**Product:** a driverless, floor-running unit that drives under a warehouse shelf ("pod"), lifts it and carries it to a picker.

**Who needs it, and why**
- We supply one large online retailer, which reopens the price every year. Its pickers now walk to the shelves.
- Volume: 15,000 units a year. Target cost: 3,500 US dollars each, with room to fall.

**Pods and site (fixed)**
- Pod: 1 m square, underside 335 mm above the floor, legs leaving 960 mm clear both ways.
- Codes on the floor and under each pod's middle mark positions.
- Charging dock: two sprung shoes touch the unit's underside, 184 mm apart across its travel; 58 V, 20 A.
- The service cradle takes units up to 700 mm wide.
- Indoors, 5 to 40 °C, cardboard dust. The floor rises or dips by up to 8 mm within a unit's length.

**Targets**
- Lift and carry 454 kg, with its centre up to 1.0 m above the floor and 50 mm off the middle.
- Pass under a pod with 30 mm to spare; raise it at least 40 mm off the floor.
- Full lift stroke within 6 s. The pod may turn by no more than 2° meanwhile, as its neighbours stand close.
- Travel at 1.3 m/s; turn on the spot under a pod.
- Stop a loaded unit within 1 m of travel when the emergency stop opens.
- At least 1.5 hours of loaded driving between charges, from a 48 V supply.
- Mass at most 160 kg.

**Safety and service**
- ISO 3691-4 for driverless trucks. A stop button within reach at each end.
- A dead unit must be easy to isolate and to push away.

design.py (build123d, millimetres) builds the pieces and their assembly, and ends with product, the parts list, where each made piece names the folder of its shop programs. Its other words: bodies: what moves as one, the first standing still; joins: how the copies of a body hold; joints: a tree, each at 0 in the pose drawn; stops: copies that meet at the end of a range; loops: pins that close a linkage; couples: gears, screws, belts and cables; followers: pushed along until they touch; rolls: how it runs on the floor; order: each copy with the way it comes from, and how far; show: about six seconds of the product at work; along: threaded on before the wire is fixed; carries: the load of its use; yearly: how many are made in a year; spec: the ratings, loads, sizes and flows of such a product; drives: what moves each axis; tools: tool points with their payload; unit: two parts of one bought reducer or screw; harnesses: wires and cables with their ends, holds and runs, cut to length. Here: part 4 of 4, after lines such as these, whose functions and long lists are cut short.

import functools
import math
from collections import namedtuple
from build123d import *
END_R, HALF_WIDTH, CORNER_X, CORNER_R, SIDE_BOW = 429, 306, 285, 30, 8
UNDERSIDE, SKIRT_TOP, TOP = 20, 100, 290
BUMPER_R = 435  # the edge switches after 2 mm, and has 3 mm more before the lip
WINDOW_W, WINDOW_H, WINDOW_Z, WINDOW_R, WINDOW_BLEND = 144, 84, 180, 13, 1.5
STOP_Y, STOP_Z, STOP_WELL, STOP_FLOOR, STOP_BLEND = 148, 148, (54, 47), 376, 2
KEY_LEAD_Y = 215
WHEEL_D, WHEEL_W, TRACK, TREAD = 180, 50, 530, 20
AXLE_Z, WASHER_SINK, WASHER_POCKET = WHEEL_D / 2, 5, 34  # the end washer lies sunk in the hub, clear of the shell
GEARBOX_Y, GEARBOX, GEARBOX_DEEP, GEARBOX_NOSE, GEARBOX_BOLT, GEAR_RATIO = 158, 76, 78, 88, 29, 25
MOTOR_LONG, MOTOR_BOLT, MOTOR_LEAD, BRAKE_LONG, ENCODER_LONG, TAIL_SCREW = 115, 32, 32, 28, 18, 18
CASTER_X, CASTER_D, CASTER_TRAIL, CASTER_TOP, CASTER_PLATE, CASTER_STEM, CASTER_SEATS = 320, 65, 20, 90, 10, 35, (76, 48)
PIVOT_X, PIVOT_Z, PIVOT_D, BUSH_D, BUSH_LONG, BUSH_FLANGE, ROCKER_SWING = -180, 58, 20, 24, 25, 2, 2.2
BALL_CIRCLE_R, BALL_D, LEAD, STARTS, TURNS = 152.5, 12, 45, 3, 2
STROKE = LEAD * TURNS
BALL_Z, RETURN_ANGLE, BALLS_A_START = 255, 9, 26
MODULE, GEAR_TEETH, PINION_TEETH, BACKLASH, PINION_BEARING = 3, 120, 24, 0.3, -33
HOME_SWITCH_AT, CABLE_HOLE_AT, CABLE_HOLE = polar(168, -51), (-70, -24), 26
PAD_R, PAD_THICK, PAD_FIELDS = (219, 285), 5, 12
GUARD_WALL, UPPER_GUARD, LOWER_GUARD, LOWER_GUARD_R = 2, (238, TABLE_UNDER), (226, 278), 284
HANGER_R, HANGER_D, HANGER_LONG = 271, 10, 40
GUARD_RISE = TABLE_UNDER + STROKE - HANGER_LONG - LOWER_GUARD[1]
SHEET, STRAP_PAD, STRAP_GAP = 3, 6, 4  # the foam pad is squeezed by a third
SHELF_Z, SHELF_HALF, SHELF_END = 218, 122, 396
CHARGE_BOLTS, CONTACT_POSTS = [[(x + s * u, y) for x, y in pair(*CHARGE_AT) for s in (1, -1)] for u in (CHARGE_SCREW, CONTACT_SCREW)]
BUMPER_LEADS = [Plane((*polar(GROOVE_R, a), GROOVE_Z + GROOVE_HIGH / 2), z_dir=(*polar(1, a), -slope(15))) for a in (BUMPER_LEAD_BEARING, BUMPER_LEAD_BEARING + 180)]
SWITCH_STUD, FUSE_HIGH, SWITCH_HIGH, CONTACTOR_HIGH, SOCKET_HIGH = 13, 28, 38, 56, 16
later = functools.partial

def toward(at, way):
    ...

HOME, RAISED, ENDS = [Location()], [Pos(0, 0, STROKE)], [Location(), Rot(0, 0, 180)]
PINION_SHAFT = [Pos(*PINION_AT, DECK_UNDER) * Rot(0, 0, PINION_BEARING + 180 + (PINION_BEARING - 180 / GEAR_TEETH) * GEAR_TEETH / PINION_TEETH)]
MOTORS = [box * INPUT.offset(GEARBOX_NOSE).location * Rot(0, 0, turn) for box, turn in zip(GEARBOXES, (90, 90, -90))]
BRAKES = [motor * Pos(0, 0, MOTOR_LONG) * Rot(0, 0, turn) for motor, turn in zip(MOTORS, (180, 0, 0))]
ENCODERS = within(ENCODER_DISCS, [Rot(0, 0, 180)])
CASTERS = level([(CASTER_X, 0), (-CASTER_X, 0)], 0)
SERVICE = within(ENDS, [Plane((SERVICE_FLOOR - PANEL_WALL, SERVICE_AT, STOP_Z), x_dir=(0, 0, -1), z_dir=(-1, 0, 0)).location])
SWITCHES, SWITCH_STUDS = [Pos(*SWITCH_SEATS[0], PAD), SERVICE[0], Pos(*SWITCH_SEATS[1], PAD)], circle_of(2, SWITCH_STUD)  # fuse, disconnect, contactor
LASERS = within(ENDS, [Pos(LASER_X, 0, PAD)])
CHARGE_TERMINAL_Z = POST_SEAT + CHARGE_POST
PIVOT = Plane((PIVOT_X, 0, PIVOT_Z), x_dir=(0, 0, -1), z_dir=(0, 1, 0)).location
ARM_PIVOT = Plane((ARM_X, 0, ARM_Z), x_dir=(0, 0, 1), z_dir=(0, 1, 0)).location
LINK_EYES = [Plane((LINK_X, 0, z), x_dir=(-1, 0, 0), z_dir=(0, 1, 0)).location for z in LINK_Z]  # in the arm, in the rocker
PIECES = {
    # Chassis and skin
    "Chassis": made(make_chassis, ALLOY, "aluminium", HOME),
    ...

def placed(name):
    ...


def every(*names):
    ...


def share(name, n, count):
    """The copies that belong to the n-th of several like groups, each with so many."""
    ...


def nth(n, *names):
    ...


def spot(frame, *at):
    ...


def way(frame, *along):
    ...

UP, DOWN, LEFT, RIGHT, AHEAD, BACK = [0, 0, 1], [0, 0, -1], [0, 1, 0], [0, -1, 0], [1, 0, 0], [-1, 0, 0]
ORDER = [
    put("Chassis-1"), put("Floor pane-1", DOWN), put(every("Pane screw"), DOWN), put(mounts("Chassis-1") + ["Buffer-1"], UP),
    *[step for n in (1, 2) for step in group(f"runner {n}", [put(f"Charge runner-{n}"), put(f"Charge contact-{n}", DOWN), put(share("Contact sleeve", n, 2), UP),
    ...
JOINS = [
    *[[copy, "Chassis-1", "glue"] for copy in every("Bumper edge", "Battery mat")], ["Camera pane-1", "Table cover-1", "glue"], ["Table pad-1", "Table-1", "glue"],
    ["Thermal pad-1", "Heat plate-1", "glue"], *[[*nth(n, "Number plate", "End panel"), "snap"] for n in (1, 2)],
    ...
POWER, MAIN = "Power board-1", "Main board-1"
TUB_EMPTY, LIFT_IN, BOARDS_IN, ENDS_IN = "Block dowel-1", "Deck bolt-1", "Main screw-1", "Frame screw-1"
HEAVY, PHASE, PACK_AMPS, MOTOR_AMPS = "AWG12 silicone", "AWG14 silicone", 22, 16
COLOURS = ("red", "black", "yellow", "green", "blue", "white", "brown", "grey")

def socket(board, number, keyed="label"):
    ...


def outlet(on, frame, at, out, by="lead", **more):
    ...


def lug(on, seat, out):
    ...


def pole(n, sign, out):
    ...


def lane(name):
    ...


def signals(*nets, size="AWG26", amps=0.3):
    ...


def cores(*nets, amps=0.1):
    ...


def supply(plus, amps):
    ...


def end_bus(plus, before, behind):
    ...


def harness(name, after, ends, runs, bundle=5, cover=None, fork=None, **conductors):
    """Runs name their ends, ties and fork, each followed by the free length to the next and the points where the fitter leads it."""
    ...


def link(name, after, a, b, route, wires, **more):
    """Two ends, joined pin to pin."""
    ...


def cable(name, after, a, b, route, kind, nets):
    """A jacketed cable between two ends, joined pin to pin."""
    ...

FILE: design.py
def pack_harnesses():
    strapped, floor = "Strap screw-1", "Switchgear screw-1"
    strand = lambda net: [(net, HEAVY + " red", PACK_AMPS)]
    over_deck = lambda s, tie: [(-95, s * 183, 202), (-50, s * 203, 165), tie, (50, s * 203, 165), (95, s * 183, 202)]
    contacts = {name: {"on": f"Contact post-{n}", "by": "ring M4", "at": [*CONTACT_POSTS[n - 1], CHARGE_TERMINAL_Z], "out": out, "row": UP} for name, n, out in (("plus", 2, [-0.7, -0.7, 0]), ("minus", 4, BACK))}
    return [
        harness("Pack", strapped, {"plug": socket(POWER, 1, "the only female XT60"), "plus": pole(4, "+", BACK), "minus": pole(3, "-", BACK)},
                [["plug", (-279, -135, 205), (-290, -163, 212), "plus"], ["plug", (-295, -108, 210), (-318, -75, 210), "beam 1", "beam 2", (-318, 153, 212), (-295, 178, 211), "minus"]],
                wires=[["GND", "plug.1", "minus.1", HEAVY + " black", PACK_AMPS], ["PACK", "plug.2", "plus.1", HEAVY + " red", PACK_AMPS]]),
        link("Left link", strapped, pole(3, "+", AHEAD), pole(1, "-", BACK), over_deck(1, "left link"), strand("CELLS_12")),
        link("Fuse lead", floor, pole(1, "+", AHEAD) | {"after": strapped}, lug("Main fuse-1", 9, BACK), [(292, 175, 200), (298, 162, 140), (300, 145, 85)], strand("CELLS_24")),
        link("Cross lead", floor, lug("Main fuse-1", 8, RIGHT), lug("Disconnect-1", 10, LEFT) | {"after": ENDS_IN},
             [(358, 100, 82), (338, 112, 140), (324, 108, 185), *lane("front beam"), (323, -100, 186), (326, -112, 152)], strand("FUSED")),
        link("Disconnect lead", ENDS_IN, pole(2, "-", AHEAD) | {"after": strapped}, lug("Disconnect-1", 11, RIGHT), [(298, -186, 209), (311, -202, 190), (319, -190, 165)], strand("SWITCHED")),
        link("Right link", strapped, pole(4, "-", AHEAD), pole(2, "+", BACK), over_deck(-1, "right link"), strand("CELLS_36")),
        harness("Contactor", floor, {"plug": socket(POWER, 2, "the only male XT60") | {"after": BOARDS_IN}, "in": lug("Contactor-1", 12, AHEAD), "out": lug("Contactor-1", 13, LEFT)},
                [["plug", (-313, -108, 193), (-308, -138, 175), "right edge 6", (-305, -140, 105), "in"], ["right edge 6", (-320, -134, 125), (-345, -112, 105), "out"]], bundle=9,
                wires=[["PACK", "plug.1", "in.1", HEAVY + " red", PACK_AMPS], ["+48V", "plug.2", "out.1", HEAVY + " orange", PACK_AMPS]]),
        harness("Charge", "Charge screw-1", {"plug": socket(POWER, 3, "the only two-pole Mega-Fit") | {"after": BOARDS_IN}, **contacts},
                [["plug", (-228, -135, 202), (-230, -143, 185), "right edge 1", (-240, -137, 126), (-261, -138, 98), (-272, -118, 64), (-264, -97, 50), "fork"],
                 ["fork", (-221, -85, 44), (-214, -55, 40), "charge", (-215, 55, 40), "plus"], ["fork", "minus"]], bundle=9, fork={"at": [-246, -93, 46], "along": AHEAD},
                wires=[["GND", "plug.1", "minus.1", HEAVY + " black", 20], ["DOCK", "plug.2", "plus.1", HEAVY + " red", 20]]),
    ]


def extended(name, lay, plug, lead, route, inline):
    """A unit's own lead to its socket; or, if inline gives a plug, its place and its direction, to an extension that is tied down while the tub is empty."""
    if not inline:
        return [lay(name, LIFT_IN, plug, lead, route)]
    by, at, out = inline
    half = lambda s, mate: {"by": by, "at": at, "out": [s * v for v in out], "mates": mate, "after": LIFT_IN}
    return [lay(name, TUB_EMPTY, plug, half(-1, f"{name} lead.a"), route), lay(f"{name} lead", LIFT_IN, half(1, f"{name}.b"), lead, [])]


def motor_harnesses(side, n, number, motor_route, encoder_route, brake_route, motor_pair=None, encoder_pair=None):
    code = "LRZ"[n - 1]
    nets = ["+5V", "GND", *[f"{code}_{track}" for track in ("A", "B", "H1", "H2", "H3")], "GND"]
    plug = lambda k: socket(POWER, k) | {"after": BOARDS_IN}
    gland = ((22, 0, ENCODER_LONG / 2), AHEAD) if side == "Lift" else ((0, 0, ENCODER_LONG), UP)  # the lift's encoder has the side outlet
    phases = later(link, wires=[(code + phase, f"{PHASE} {colour}", MOTOR_AMPS) for phase, colour in zip("UVW", COLOURS[2:])], bundle=8)
    screened = later(cable, kind="8x0.08 screened", nets=cores(*nets))
    return [*extended(f"{side} motor", phases, plug(number), outlet(f"Motor stator-{n}", MOTORS[n - 1], (MOTOR_LEAD, 0, MOTOR_LONG + 6), UP), motor_route, motor_pair),
            *extended(f"{side} encoder", screened, plug(number + 3), outlet(f"Encoder body-{n}", ENCODERS[n - 1], *gland), encoder_route, encoder_pair),
            link(f"{side} brake", TUB_EMPTY if side == "Lift" else BOARDS_IN, plug((16, 17, 12)[n - 1]),
                 outlet(f"Brake body-{n}", BRAKES[n - 1], (0, 25, 10), LEFT, "JST XH 2", row=LEFT) | {"after": LIFT_IN}, brake_route,
                 signals("BRAKES", "BRAKE" if side == "Lift" else "WHEELS", size="AWG22", amps=0.45), bundle=3.5, cover="sleeve")]


def end_harnesses(end, n):
    frame, board, panel = ENDS[n - 1], f"End board-{n}", f"Panel screw-{4 * n}"
    led = lambda *points: [spot(frame, *p) for p in points]
    skirt = {"plug": socket(board, 7) | {"fitted_in_place": True}, "laser": outlet(f"Line laser-{n}", LASERS[n - 1], (0, 15, 26), LEFT, "JST PH 2", row=UP, fitted_in_place=True),
             "edge": outlet(f"Bumper edge-{n}", BUMPER_LEADS[n - 1].location, (0, 0, 0), DOWN)}
    return [
        cable(f"{end} stop", panel, socket(board, 2), outlet(f"Stop switch-{n}", frame, (348, STOP_Y, STOP_Z + 17), UP, "screw", pitch=7, row=way(frame, *LEFT)),
             led((376, 75, 248), (370, 120, 235), (355, 142, 205)), "4x0.25", cores("STOP_IN", "STOP_MID", "HALT_IN", "HALT_MID")),
        cable(f"{end} keypad", panel, socket(board, 3), outlet(f"Keypad-{n}", frame, (366, KEY_LEAD_Y, STOP_Z), BACK),
             led((352, 72, 242), (342, 122, 228), (340, 178, 208)) + [f"keypad {n}", spot(frame, 341, 205, 153)], "5x0.08", cores("KEY1", "KEY2", "KEY3", "KEY_LAMP", "GND")),
        link(f"{end} left light", panel, socket(board, 4), socket(f"Light board-{2 * n - 1}", 1), led((364, 58, 254), (350, 120, 246), (343, 148, 238)), signals("LIGHT_12V>+12V", "LIGHTS"), cover="twisted"),
        link(f"{end} right light", panel, socket(board, 5), socket(f"Light board-{2 * n}", 1), led((366, -72, 246), (364, -110, 242), (343, -146, 238)), signals("LIGHT_12V>+12V", "LIGHTS"), cover="twisted"),
        cable(f"{end} camera", f"Board screw-{4 * n}", socket(board, 6), outlet(f"Obstacle camera-{n}", frame, (373, -50, WINDOW_Z), RIGHT),
             led((400, -42, 252), (413, -56, 228), (408, -72, 194), (380, -70, 181)), "4x0.14 twisted-pair", supply("CAMERA_12V", 0.3)),
        harness(f"{end} skirt", "Frame screw-1", skirt, [["plug", *led((397, 48, 245), (404, 64, 218), (402, 66, 140)), "fork"], ["fork", *led((404, 42, 64)), "laser"], ["fork", *led((395, 62, 52)), "edge"]],
                cover="sleeve", fork={"at": spot(frame, 402, 60, 95), "along": UP},
                wires=[[net, f"plug.{k}", to, size, amps] for k, ((net, size, amps), to) in enumerate(zip(signals("LASER_12V", "LASER", "EDGE", "GND"), ("laser.1", "laser.2", "edge.1", "edge.2")), 1)]),
    ]


HARNESSES = [
    *pack_harnesses(),
    *motor_harnesses("Left", 1, 6, [(-290, 92, 200), (-236, 126, 198), "left edge 1", (-231, 151, 105)], [(-297, 54, 193), (-274, 85, 188), (-277, 130, 182), "left edge 4", (-277, 124, 105)],
                     [(-202, 88, 168), (-193, 104, 142), (-200, 118, 128)]),
    *motor_harnesses("Right", 2, 4, [(-290, -52, 198), (-262, -120, 190), "right edge 3", (-259, -151, 125), (-240, -153, 95)],
                     [(-295, -16, 193), (-270, -62, 186), (-277, -130, 182), "right edge 4", (-277, -124, 105)], [(-202, -78, 168), (-193, -100, 142), (-200, -118, 128)]),
    *motor_harnesses("Lift", 3, 5, [(-292, 35, 210), (-288, 112, 214), (-293, 138, 180), "left edge 5", (-290, 130, 65), *lane("lift motor")],
                     [(-285, 0, 195), (-250, 60, 188), (-246, 130, 182), "left edge 2", (-252, 149, 90), (-232, 143, 45), *lane("lift encoder")],
                     [(-260, 126, 178), "left edge 3", (-264, 141, 90), (-248, 128, 42), *lane("brake"), (130, 108, 62)],
                     ("Mega-Fit 2x2", [138, 120, 44], AHEAD), ("Micro-Fit 2x4", [116, 131, 70], [0.6, -0.2, 0.75])),
    link("Coil", BOARDS_IN, socket(POWER, 11), outlet("Contactor-1", SWITCHES[2], (0, 22, 16), LEFT), [(-326, -70, 168), (-336, -76, 140), (-346, -95, 70)],
         signals("STOP", "COIL", size="AWG24", amps=0.5), cover="twisted"),
    cable("Home switch", TUB_EMPTY, socket(POWER, 13) | {"after": BOARDS_IN}, outlet("Home switch-1", PIECES["Home switch"].places[0], (0, 0, -38), DOWN, "JST PH 3", row=LEFT, after=LIFT_IN),
         [(-222, -72, 182), (-244, -124, 186), "right edge 2", (-250, -146, 115), (-256, -146, 70), (-232, -139, 42), *lane("home"), (98, -134, 48)], "3x0.14", cores("HOME_12V", "HOME", "GND")),
    link("Brake release", ENDS_IN, socket(POWER, 18), outlet("Release socket-1", SERVICE[1], (0, 0, SOCKET_HIGH), UP), [(-320, 112, 176), (-322, 146, 170)],
         signals("BRAKES", "WHEELS", "BRAKE", size="AWG22", amps=1.3), cover="twisted"),
    *[link(f"{side} probe", "Battery probe-1", socket(POWER, 13 + n), outlet(f"Battery probe-{n}", PIECES["Battery probe"].places[n - 1], (-8, 0, 2), BACK),
           [(-210, s * 125, 190), (-214, s * 165, 214)], signals(f"TEMP{n}", "GND"), cover="twisted") for side, n, s in (("Left", 1, 1), ("Right", 2, -1))],
    cable("Power bus", TUB_EMPTY, socket(POWER, 10) | {"after": BOARDS_IN}, socket(MAIN, 1) | {"after": BOARDS_IN},
         [(-302, -122, 188), (-301, -145, 201), (-299, -167, 175), (-297, -150, 135), (-298, -116, 110), "post", (-284, -110, 45), *lane("power bus"), (268, -124, 56), (259, -146, 110), (255, -146, 160), (255, -124, 183)],
         "6x0.34 twisted-pair", supply("BUS_12V>+12V", 2.2) + cores("STOP_C", "HALT_C")),
    cable("Rear bus", TUB_EMPTY, socket("End board-2", 1) | {"after": ENDS_IN}, socket(MAIN, 3) | {"after": BOARDS_IN},
         [(-345, 55, 262), (-312, 115, 235), "left edge 6", (-298, 124, 70), (-275, 104, 42), *lane("rear bus"), (272, 110, 52), (277, 144, 105), (277, 147, 160), (277, 124, 184)],
         "8x0.25 twisted-pair", end_bus("REAR_12V", "B", "C")),
    cable("Front bus", ENDS_IN, socket("End board-1", 1), socket(MAIN, 2), [(333, -36, 269), (309, -34, 244), (302, -32, 195)], "8x0.25 twisted-pair", end_bus("FRONT_12V", "A", "B")),
    cable("Image bus", TUB_EMPTY, socket("Image board-1", 1) | {"after": LIFT_IN}, socket(MAIN, 4) | {"after": BOARDS_IN},
         [(-35, -48, 206), (-62, -32, 200), (*CABLE_HOLE_AT, 170), (*CABLE_HOLE_AT, 120), (-64, -32, 62), (-56, -62, 43), (-35, -87, 38), *lane("image bus"), (280, -100, 48), (290, -130, 100), (293, -132, 160), (293, -117, 175)],
         "4x0.25 twisted-pair", supply("+12V>IMAGE_12V", 0.5)),
    cable("Radio", ENDS_IN, socket(MAIN, 5), outlet("Radio-1", Location(), (366, -94, SHELF_Z - SHEET - 22), DOWN, "JST PH 6", row=LEFT), [(322, -82, 168), (355, -92, 170)],
         "6x0.14 twisted-pair", cores("TX_P", "TX_N", "RX_P", "RX_N") + cores("RADIO_12V", "GND", amps=0.3)),
    *end_harnesses("Front", 1), *end_harnesses("Rear", 2),
]


if __name__ == "__main__":
    assembly = Compound(children=[
        *placed("Chassis"),  # Chassis
        *placed("Shell"),  # Shell
        *placed("Shell screw"),  # Shell screw
        *placed("Shell washer"),  # Shell washer
        *placed("Shell peg"),  # Shell peg
        *placed("Bumper edge"),  # Bumper edge
        *placed("End panel"),  # End panel
        *placed("Left lens"),  # Left lens
        *placed("Right lens"),  # Right lens
        *placed("Light board"),  # Light board
        *placed("Light screw"),  # Light screw
        *placed("Sensor window"),  # Sensor window
        *placed("Number plate"),  # Number plate
        *placed("Stop button"),  # Stop button
        *placed("Stop collar"),  # Stop collar
        *placed("Stop switch"),  # Stop switch
        *placed("Keypad"),  # Keypad
        *placed("Key dome"),  # Key dome
        *placed("End frame"),  # End frame
        *placed("Panel screw"),  # Panel screw
        *placed("Panel spacer"),  # Panel spacer
        *placed("Frame screw"),  # Frame screw
        *placed("Clinch nut"),  # Clinch nut
        *placed("Caster stem"),  # Caster stem
        *placed("Caster fork"),  # Caster fork
        *placed("Caster wheels"),  # Caster wheels
        *placed("Caster washer"),  # Caster washer
        *placed("Caster nut"),  # Caster nut
        *placed("Rocker"),  # Rocker
        *placed("Pivot bush"),  # Pivot bush
        *placed("Pivot pin"),  # Pivot pin
        *placed("Pivot block"),  # Pivot block
        *placed("Pin screw"),  # Pin screw
        *placed("Block dowel"),  # Block dowel
        *placed("Block bolt"),  # Block bolt
        *placed("Heel bolt"),  # Heel bolt
        *placed("Front arm"),  # Front arm
        *placed("Arm pin"),  # Arm pin
        *placed("Saddle bolt"),  # Saddle bolt
        *placed("Link plate"),  # Link plate
        *placed("Link bush"),  # Link bush
        *placed("Link sleeve"),  # Link sleeve
        *placed("Link bolt"),  # Link bolt
        *placed("Link nut"),  # Link nut
        *placed("Buffer"),  # Buffer
        *placed("Gearbox case"),  # Gearbox case
        *placed("Gearbox output"),  # Gearbox output
        *placed("Gearbox input"),  # Gearbox input
        *placed("Gearbox bolt"),  # Gearbox bolt
        *placed("Motor stator"),  # Motor stator
        *placed("Motor rotor"),  # Motor rotor
        *placed("Motor screw"),  # Motor screw
        *placed("Brake body"),  # Brake body
        *placed("Brake disc"),  # Brake disc
        *placed("Encoder body"),  # Encoder body
        *placed("Encoder disc"),  # Encoder disc
        *placed("Hub screw"),  # Hub screw
        *placed("Encoder screw"),  # Encoder screw
        *placed("Brake screw"),  # Brake screw
        *placed("Drive housing"),  # Drive housing
        *placed("Housing dowel"),  # Housing dowel
        *placed("Housing bolt"),  # Housing bolt
        *placed("Bearing outer"),  # Bearing outer
        *placed("Bearing inner"),  # Bearing inner
        *placed("Axle"),  # Axle
        *placed("Gearbox key"),  # Gearbox key
        *placed("Hub key"),  # Hub key
        *placed("Wheel hub"),  # Wheel hub
        *placed("Tread"),  # Tread
        *placed("End washer"),  # End washer
        *placed("End screw"),  # End screw
        *placed("Lift deck"),  # Lift deck
        *placed("Deck bolt"),  # Deck bolt
        *placed("Deck grommet"),  # Deck grommet
        *placed("Ball nut"),  # Ball nut
        *placed("Nut dowel"),  # Nut dowel
        *placed("Nut bolt"),  # Nut bolt
        *placed("Ball guide"),  # Ball guide
        *placed("Guide screw"),  # Guide screw
        *placed("Ball"),  # Ball
        *placed("End stop"),  # End stop
        *placed("Lift screw"),  # Lift screw
        *placed("Ring gear"),  # Ring gear
        *placed("Gear dowel"),  # Gear dowel
        *placed("Gear screw"),  # Gear screw
        *placed("Pinion shaft"),  # Pinion shaft
        *placed("Pinion"),  # Pinion
        *placed("Home switch"),  # Home switch
        *placed("Switch nut"),  # Switch nut
        *placed("Table"),  # Table
        *placed("Table screw"),  # Table screw
        *placed("Table pad"),  # Table pad
        *placed("Table cover"),  # Table cover
        *placed("Cover screw"),  # Cover screw
        *placed("Upper guard"),  # Upper guard
        *placed("Lower guard"),  # Lower guard
        *placed("Guard hanger"),  # Guard hanger
        *placed("Guard washer"),  # Guard washer
        *placed("Guard screw"),  # Guard screw
        *placed("Guard rest"),  # Guard rest
        *placed("Rest stud"),  # Rest stud
        *placed("Image board"),  # Image board
        *placed("Camera"),  # Camera
        *placed("Camera screw"),  # Camera screw
        *placed("Board pillar"),  # Board pillar
        *placed("Image screw"),  # Image screw
        *placed("Camera hood"),  # Camera hood
        *placed("Hood screw"),  # Hood screw
        *placed("Camera pane"),  # Camera pane
        *placed("Floor pane"),  # Floor pane
        *placed("Pane screw"),  # Pane screw
        *placed("Obstacle camera"),  # Obstacle camera
        *placed("Sensor screw"),  # Sensor screw
        *placed("Line laser"),  # Line laser
        *placed("Laser screw"),  # Laser screw
        *placed("Radio"),  # Radio
        *placed("Radio screw"),  # Radio screw
        *placed("Aerial"),  # Aerial
        *placed("Battery"),  # Battery
        *placed("Battery mat"),  # Battery mat
        *placed("Strap pad"),  # Strap pad
        *placed("Battery strap"),  # Battery strap
        *placed("Strap screw"),  # Strap screw
        *placed("Battery probe"),  # Battery probe
        *placed("Terminal washer"),  # Terminal washer
        *placed("Terminal nut"),  # Terminal nut
        *placed("Main fuse"),  # Main fuse
        *placed("Disconnect"),  # Disconnect
        *placed("Disconnect knob"),  # Disconnect knob
        *placed("Release socket"),  # Release socket
        *placed("Panel nut"),  # Panel nut
        *placed("Contactor"),  # Contactor
        *placed("Switchgear screw"),  # Switchgear screw
        *placed("Charge runner"),  # Charge runner
        *placed("Charge contact"),  # Charge contact
        *placed("Contact screw"),  # Contact screw
        *placed("Contact sleeve"),  # Contact sleeve
        *placed("Contact post"),  # Contact post
        *placed("Post washer"),  # Post washer
        *placed("Post screw"),  # Post screw
        *placed("Charge screw"),  # Charge screw
        *placed("Heat plate"),  # Heat plate
        *placed("Plate screw"),  # Plate screw
        *placed("Thermal pad"),  # Thermal pad
        *placed("Standoff"),  # Standoff
        *placed("Board screw"),  # Board screw
        *placed("Power board"),  # Power board
        *placed("Main board"),  # Main board
        *placed("Main screw"),  # Main screw
        *placed("End board"),  # End board
        *placed("Tie mount"),  # Tie mount
    ])

DRIVES = ("left", "right", "lift")
WHEEL_SPEED, RATED, PEAK = 828, 30, 30  # degrees a second (1.3 m/s at 3450 rpm), and N m at the gearbox's output: the bridges' current limit holds the motors to the brakes' 1.3 N m
LIFT_SPEED, LIFT_RATED, LIFT_PEAK = 150, 60, 100  # 4.8 s a stroke at 3125 rpm; 454 kg take 39 N m, and the motor's current is held to what the nylon pinion bears
SPUR_RATIO, GUARD_TRAVEL = GEAR_TEETH / PINION_TEETH, HANGER_LONG - GUARD_WALL


def hinge(name, on, frame, **more):
    return {"name": name, "type": "hinge", "on": on, "moves": name, "at": spot(frame, 0, 0, 0), "axis": way(frame, 0, 0, 1), **more}


def on_shaft(n):
    return nth(n, "Gearbox output", "Gearbox key", "Hub key", "End washer", "End screw")


def gearmotor(n):
    screwed = [copy for name, count in (("Gearbox bolt", 4), ("Motor screw", 4), ("Brake screw", 2), ("Encoder screw", 2)) for copy in share(name, n, count)]
    return nth(n, "Gearbox case", "Motor stator", "Brake body", "Encoder body") + screwed


product = {
    "name": "Shelf-lifting warehouse drive unit",
    "yearly": 15000,
    "pieces": {name: piece.entry for name, piece in PIECES.items()},
    "bodies": {
        "chassis": ["Chassis-1"],
        **{f"{side} wheel": nth(n, "Axle", "Wheel hub", "Tread") + share("Bearing inner", n, 2) + on_shaft(n) for n, side in enumerate(DRIVES[:2], 1)},
        "table": every("Lift screw", "Ring gear", "Gear dowel", "Gear screw", "Table", "Table screw", "Table pad", "Table cover", "Camera pane", "Cover screw",
                       "Upper guard", "Guard hanger", "Guard washer", "Guard screw"),
        "guard": ["Lower guard-1"],
        "pinion": every("Pinion", "Pinion shaft") + on_shaft(3) + nth(4, "End washer", "End screw"),
        **{f"{side} rotor": nth(n, "Motor rotor", "Gearbox input", "Brake disc", "Encoder disc", "Hub screw") for n, side in enumerate(DRIVES, 1)},
        "rocker": every("Rocker", "Drive housing", "Housing dowel", "Housing bolt", "Bearing outer") + share("Pivot bush", 1, 2)
        + nth(2, "Link bush", "Caster stem", "Caster washer", "Caster nut") + gearmotor(1) + gearmotor(2),
        "arm": nth(1, "Front arm", "Link bush", "Caster stem", "Caster washer", "Caster nut") + share("Pivot bush", 2, 2),
        "link": every("Link plate", "Link sleeve", "Link bolt", "Link nut"),
        "disconnect": ["Disconnect knob-1"],
        "front swivel": ["Caster fork-1"], "rear swivel": ["Caster fork-2"], "front caster": ["Caster wheels-1"], "rear caster": ["Caster wheels-2"],
    },
    "joins": JOINS,
    "joints": [
        hinge("rocker", "chassis", PIVOT, range=[-ROCKER_SWING, ROCKER_SWING], holds_by="load"),  # the floor sets it: the wheels follow 11 mm up or down
        hinge("arm", "chassis", ARM_PIVOT), hinge("link", "rocker", LINK_EYES[1]),
        *[hinge(f"{side} wheel", "rocker", toward((0, s * TRACK / 2, AXLE_Z), LEFT)) for side, s in zip(DRIVES, (1, -1))],
        {"name": "lift", "type": "screw", "on": "chassis", "moves": "table", "at": [0, 0, BALL_Z], "axis": UP, "pitch": LEAD, "range": [-360 * TURNS, 0]},
        # The lower guard is free to turn as well, and stands still once it is on its rests
        {"name": "guard", "type": "slide", "on": "table", "moves": "guard", "at": [0, 0, LOWER_GUARD[1] + GUARD_RISE], "axis": UP, "range": [0, GUARD_TRAVEL]},
        hinge("pinion", "chassis", PINION_SHAFT[0]),
        *[hinge(f"{side} rotor", on, motor) for side, on, motor in zip(DRIVES, ("rocker", "rocker", "chassis"), MOTORS)],
        hinge("disconnect", "chassis", SERVICE[0], range=[-90, 0], holds_by=["Disconnect knob-1", "Disconnect-1"]),
        *[hinge(f"{end} swivel", on, caster * Pos(0, 0, CASTER_TOP - 15)) for end, on, caster in zip(("front", "rear"), ("arm", "rocker"), CASTERS)],
        *[hinge(f"{end} caster", f"{end} swivel", axle) for end, axle in zip(("front", "rear"), PIECES["Caster wheels"].places)],
    ],
    "loops": [{"between": ["link", "arm"], "at": spot(LINK_EYES[0], 0, 0, 0), "axis": LEFT}],
    "stops": [{"joint": "rocker", "at": ROCKER_SWING, "between": ["Rocker-1", "Buffer-1"]},
              {"joint": "rocker", "at": -ROCKER_SWING, "between": ["Rocker-1", "Buffer-2"]},
              {"joint": "guard", "at": 0, "between": ["Lower guard-1", "Guard washer-1"]},
              {"joint": "guard", "at": GUARD_TRAVEL, "between": ["Lower guard-1", "Upper guard-1"]}],
    "couples": [{"follows": "pinion", "drive": "lift", "ratio": -SPUR_RATIO, "between": ["Pinion-1", "Ring gear-1"]},
                *[{"follows": f"{side} rotor", "drive": shaft, "ratio": s * GEAR_RATIO, "between": nth(n, "Gearbox input", "Gearbox output"), "unit": True}
                  for n, (side, shaft, s) in enumerate(zip(DRIVES, ("left wheel", "right wheel", "pinion"), (1, -1, 1)), 1)]],
    "followers": [{"joint": "guard", "between": ["Lower guard-1", "Guard rest-1"], "toward": -1}],
    "rolls": {"along": AHEAD, "wheels": [["left wheel", "Tread-1"], ["right wheel", "Tread-2"], ["front caster", "Caster wheels-1"], ["rear caster", "Caster wheels-2"]]},
    "drives": [*[{"joint": f"{side} wheel", "by": nth(n, "Motor stator", "Motor rotor"), "rated": RATED, "peak": PEAK, "speed": WHEEL_SPEED, "brake": True} for n, side in enumerate(DRIVES[:2], 1)],
               {"joint": "lift", "by": nth(3, "Motor stator", "Motor rotor"), "rated": LIFT_RATED, "peak": LIFT_PEAK, "speed": LIFT_SPEED, "brake": True}],
    "tools": [{"on": "Table-1", "at": [0, 0, TOP + STROKE + PAD_THICK], "payload_kg": 454}],
    "carries": [{"on": ["Table pad-1"], "newtons": 4450}],
    "harnesses": HARNESSES,
    "order": ORDER,
    "show": [{"move": {"lift": -360 * TURNS}, "seconds": 2}, {"move": {"roll": 600}, "seconds": 1.2}, {"move": {"lift": 0}, "seconds": 2}, {"move": {"roll": 0}, "seconds": 1.2}],
    "spec": {"size": [2 * BUMPER_R, 2 * HALF_WIDTH, TOP + STROKE + PAD_THICK], "grams": 145000, "volts": 48},
}
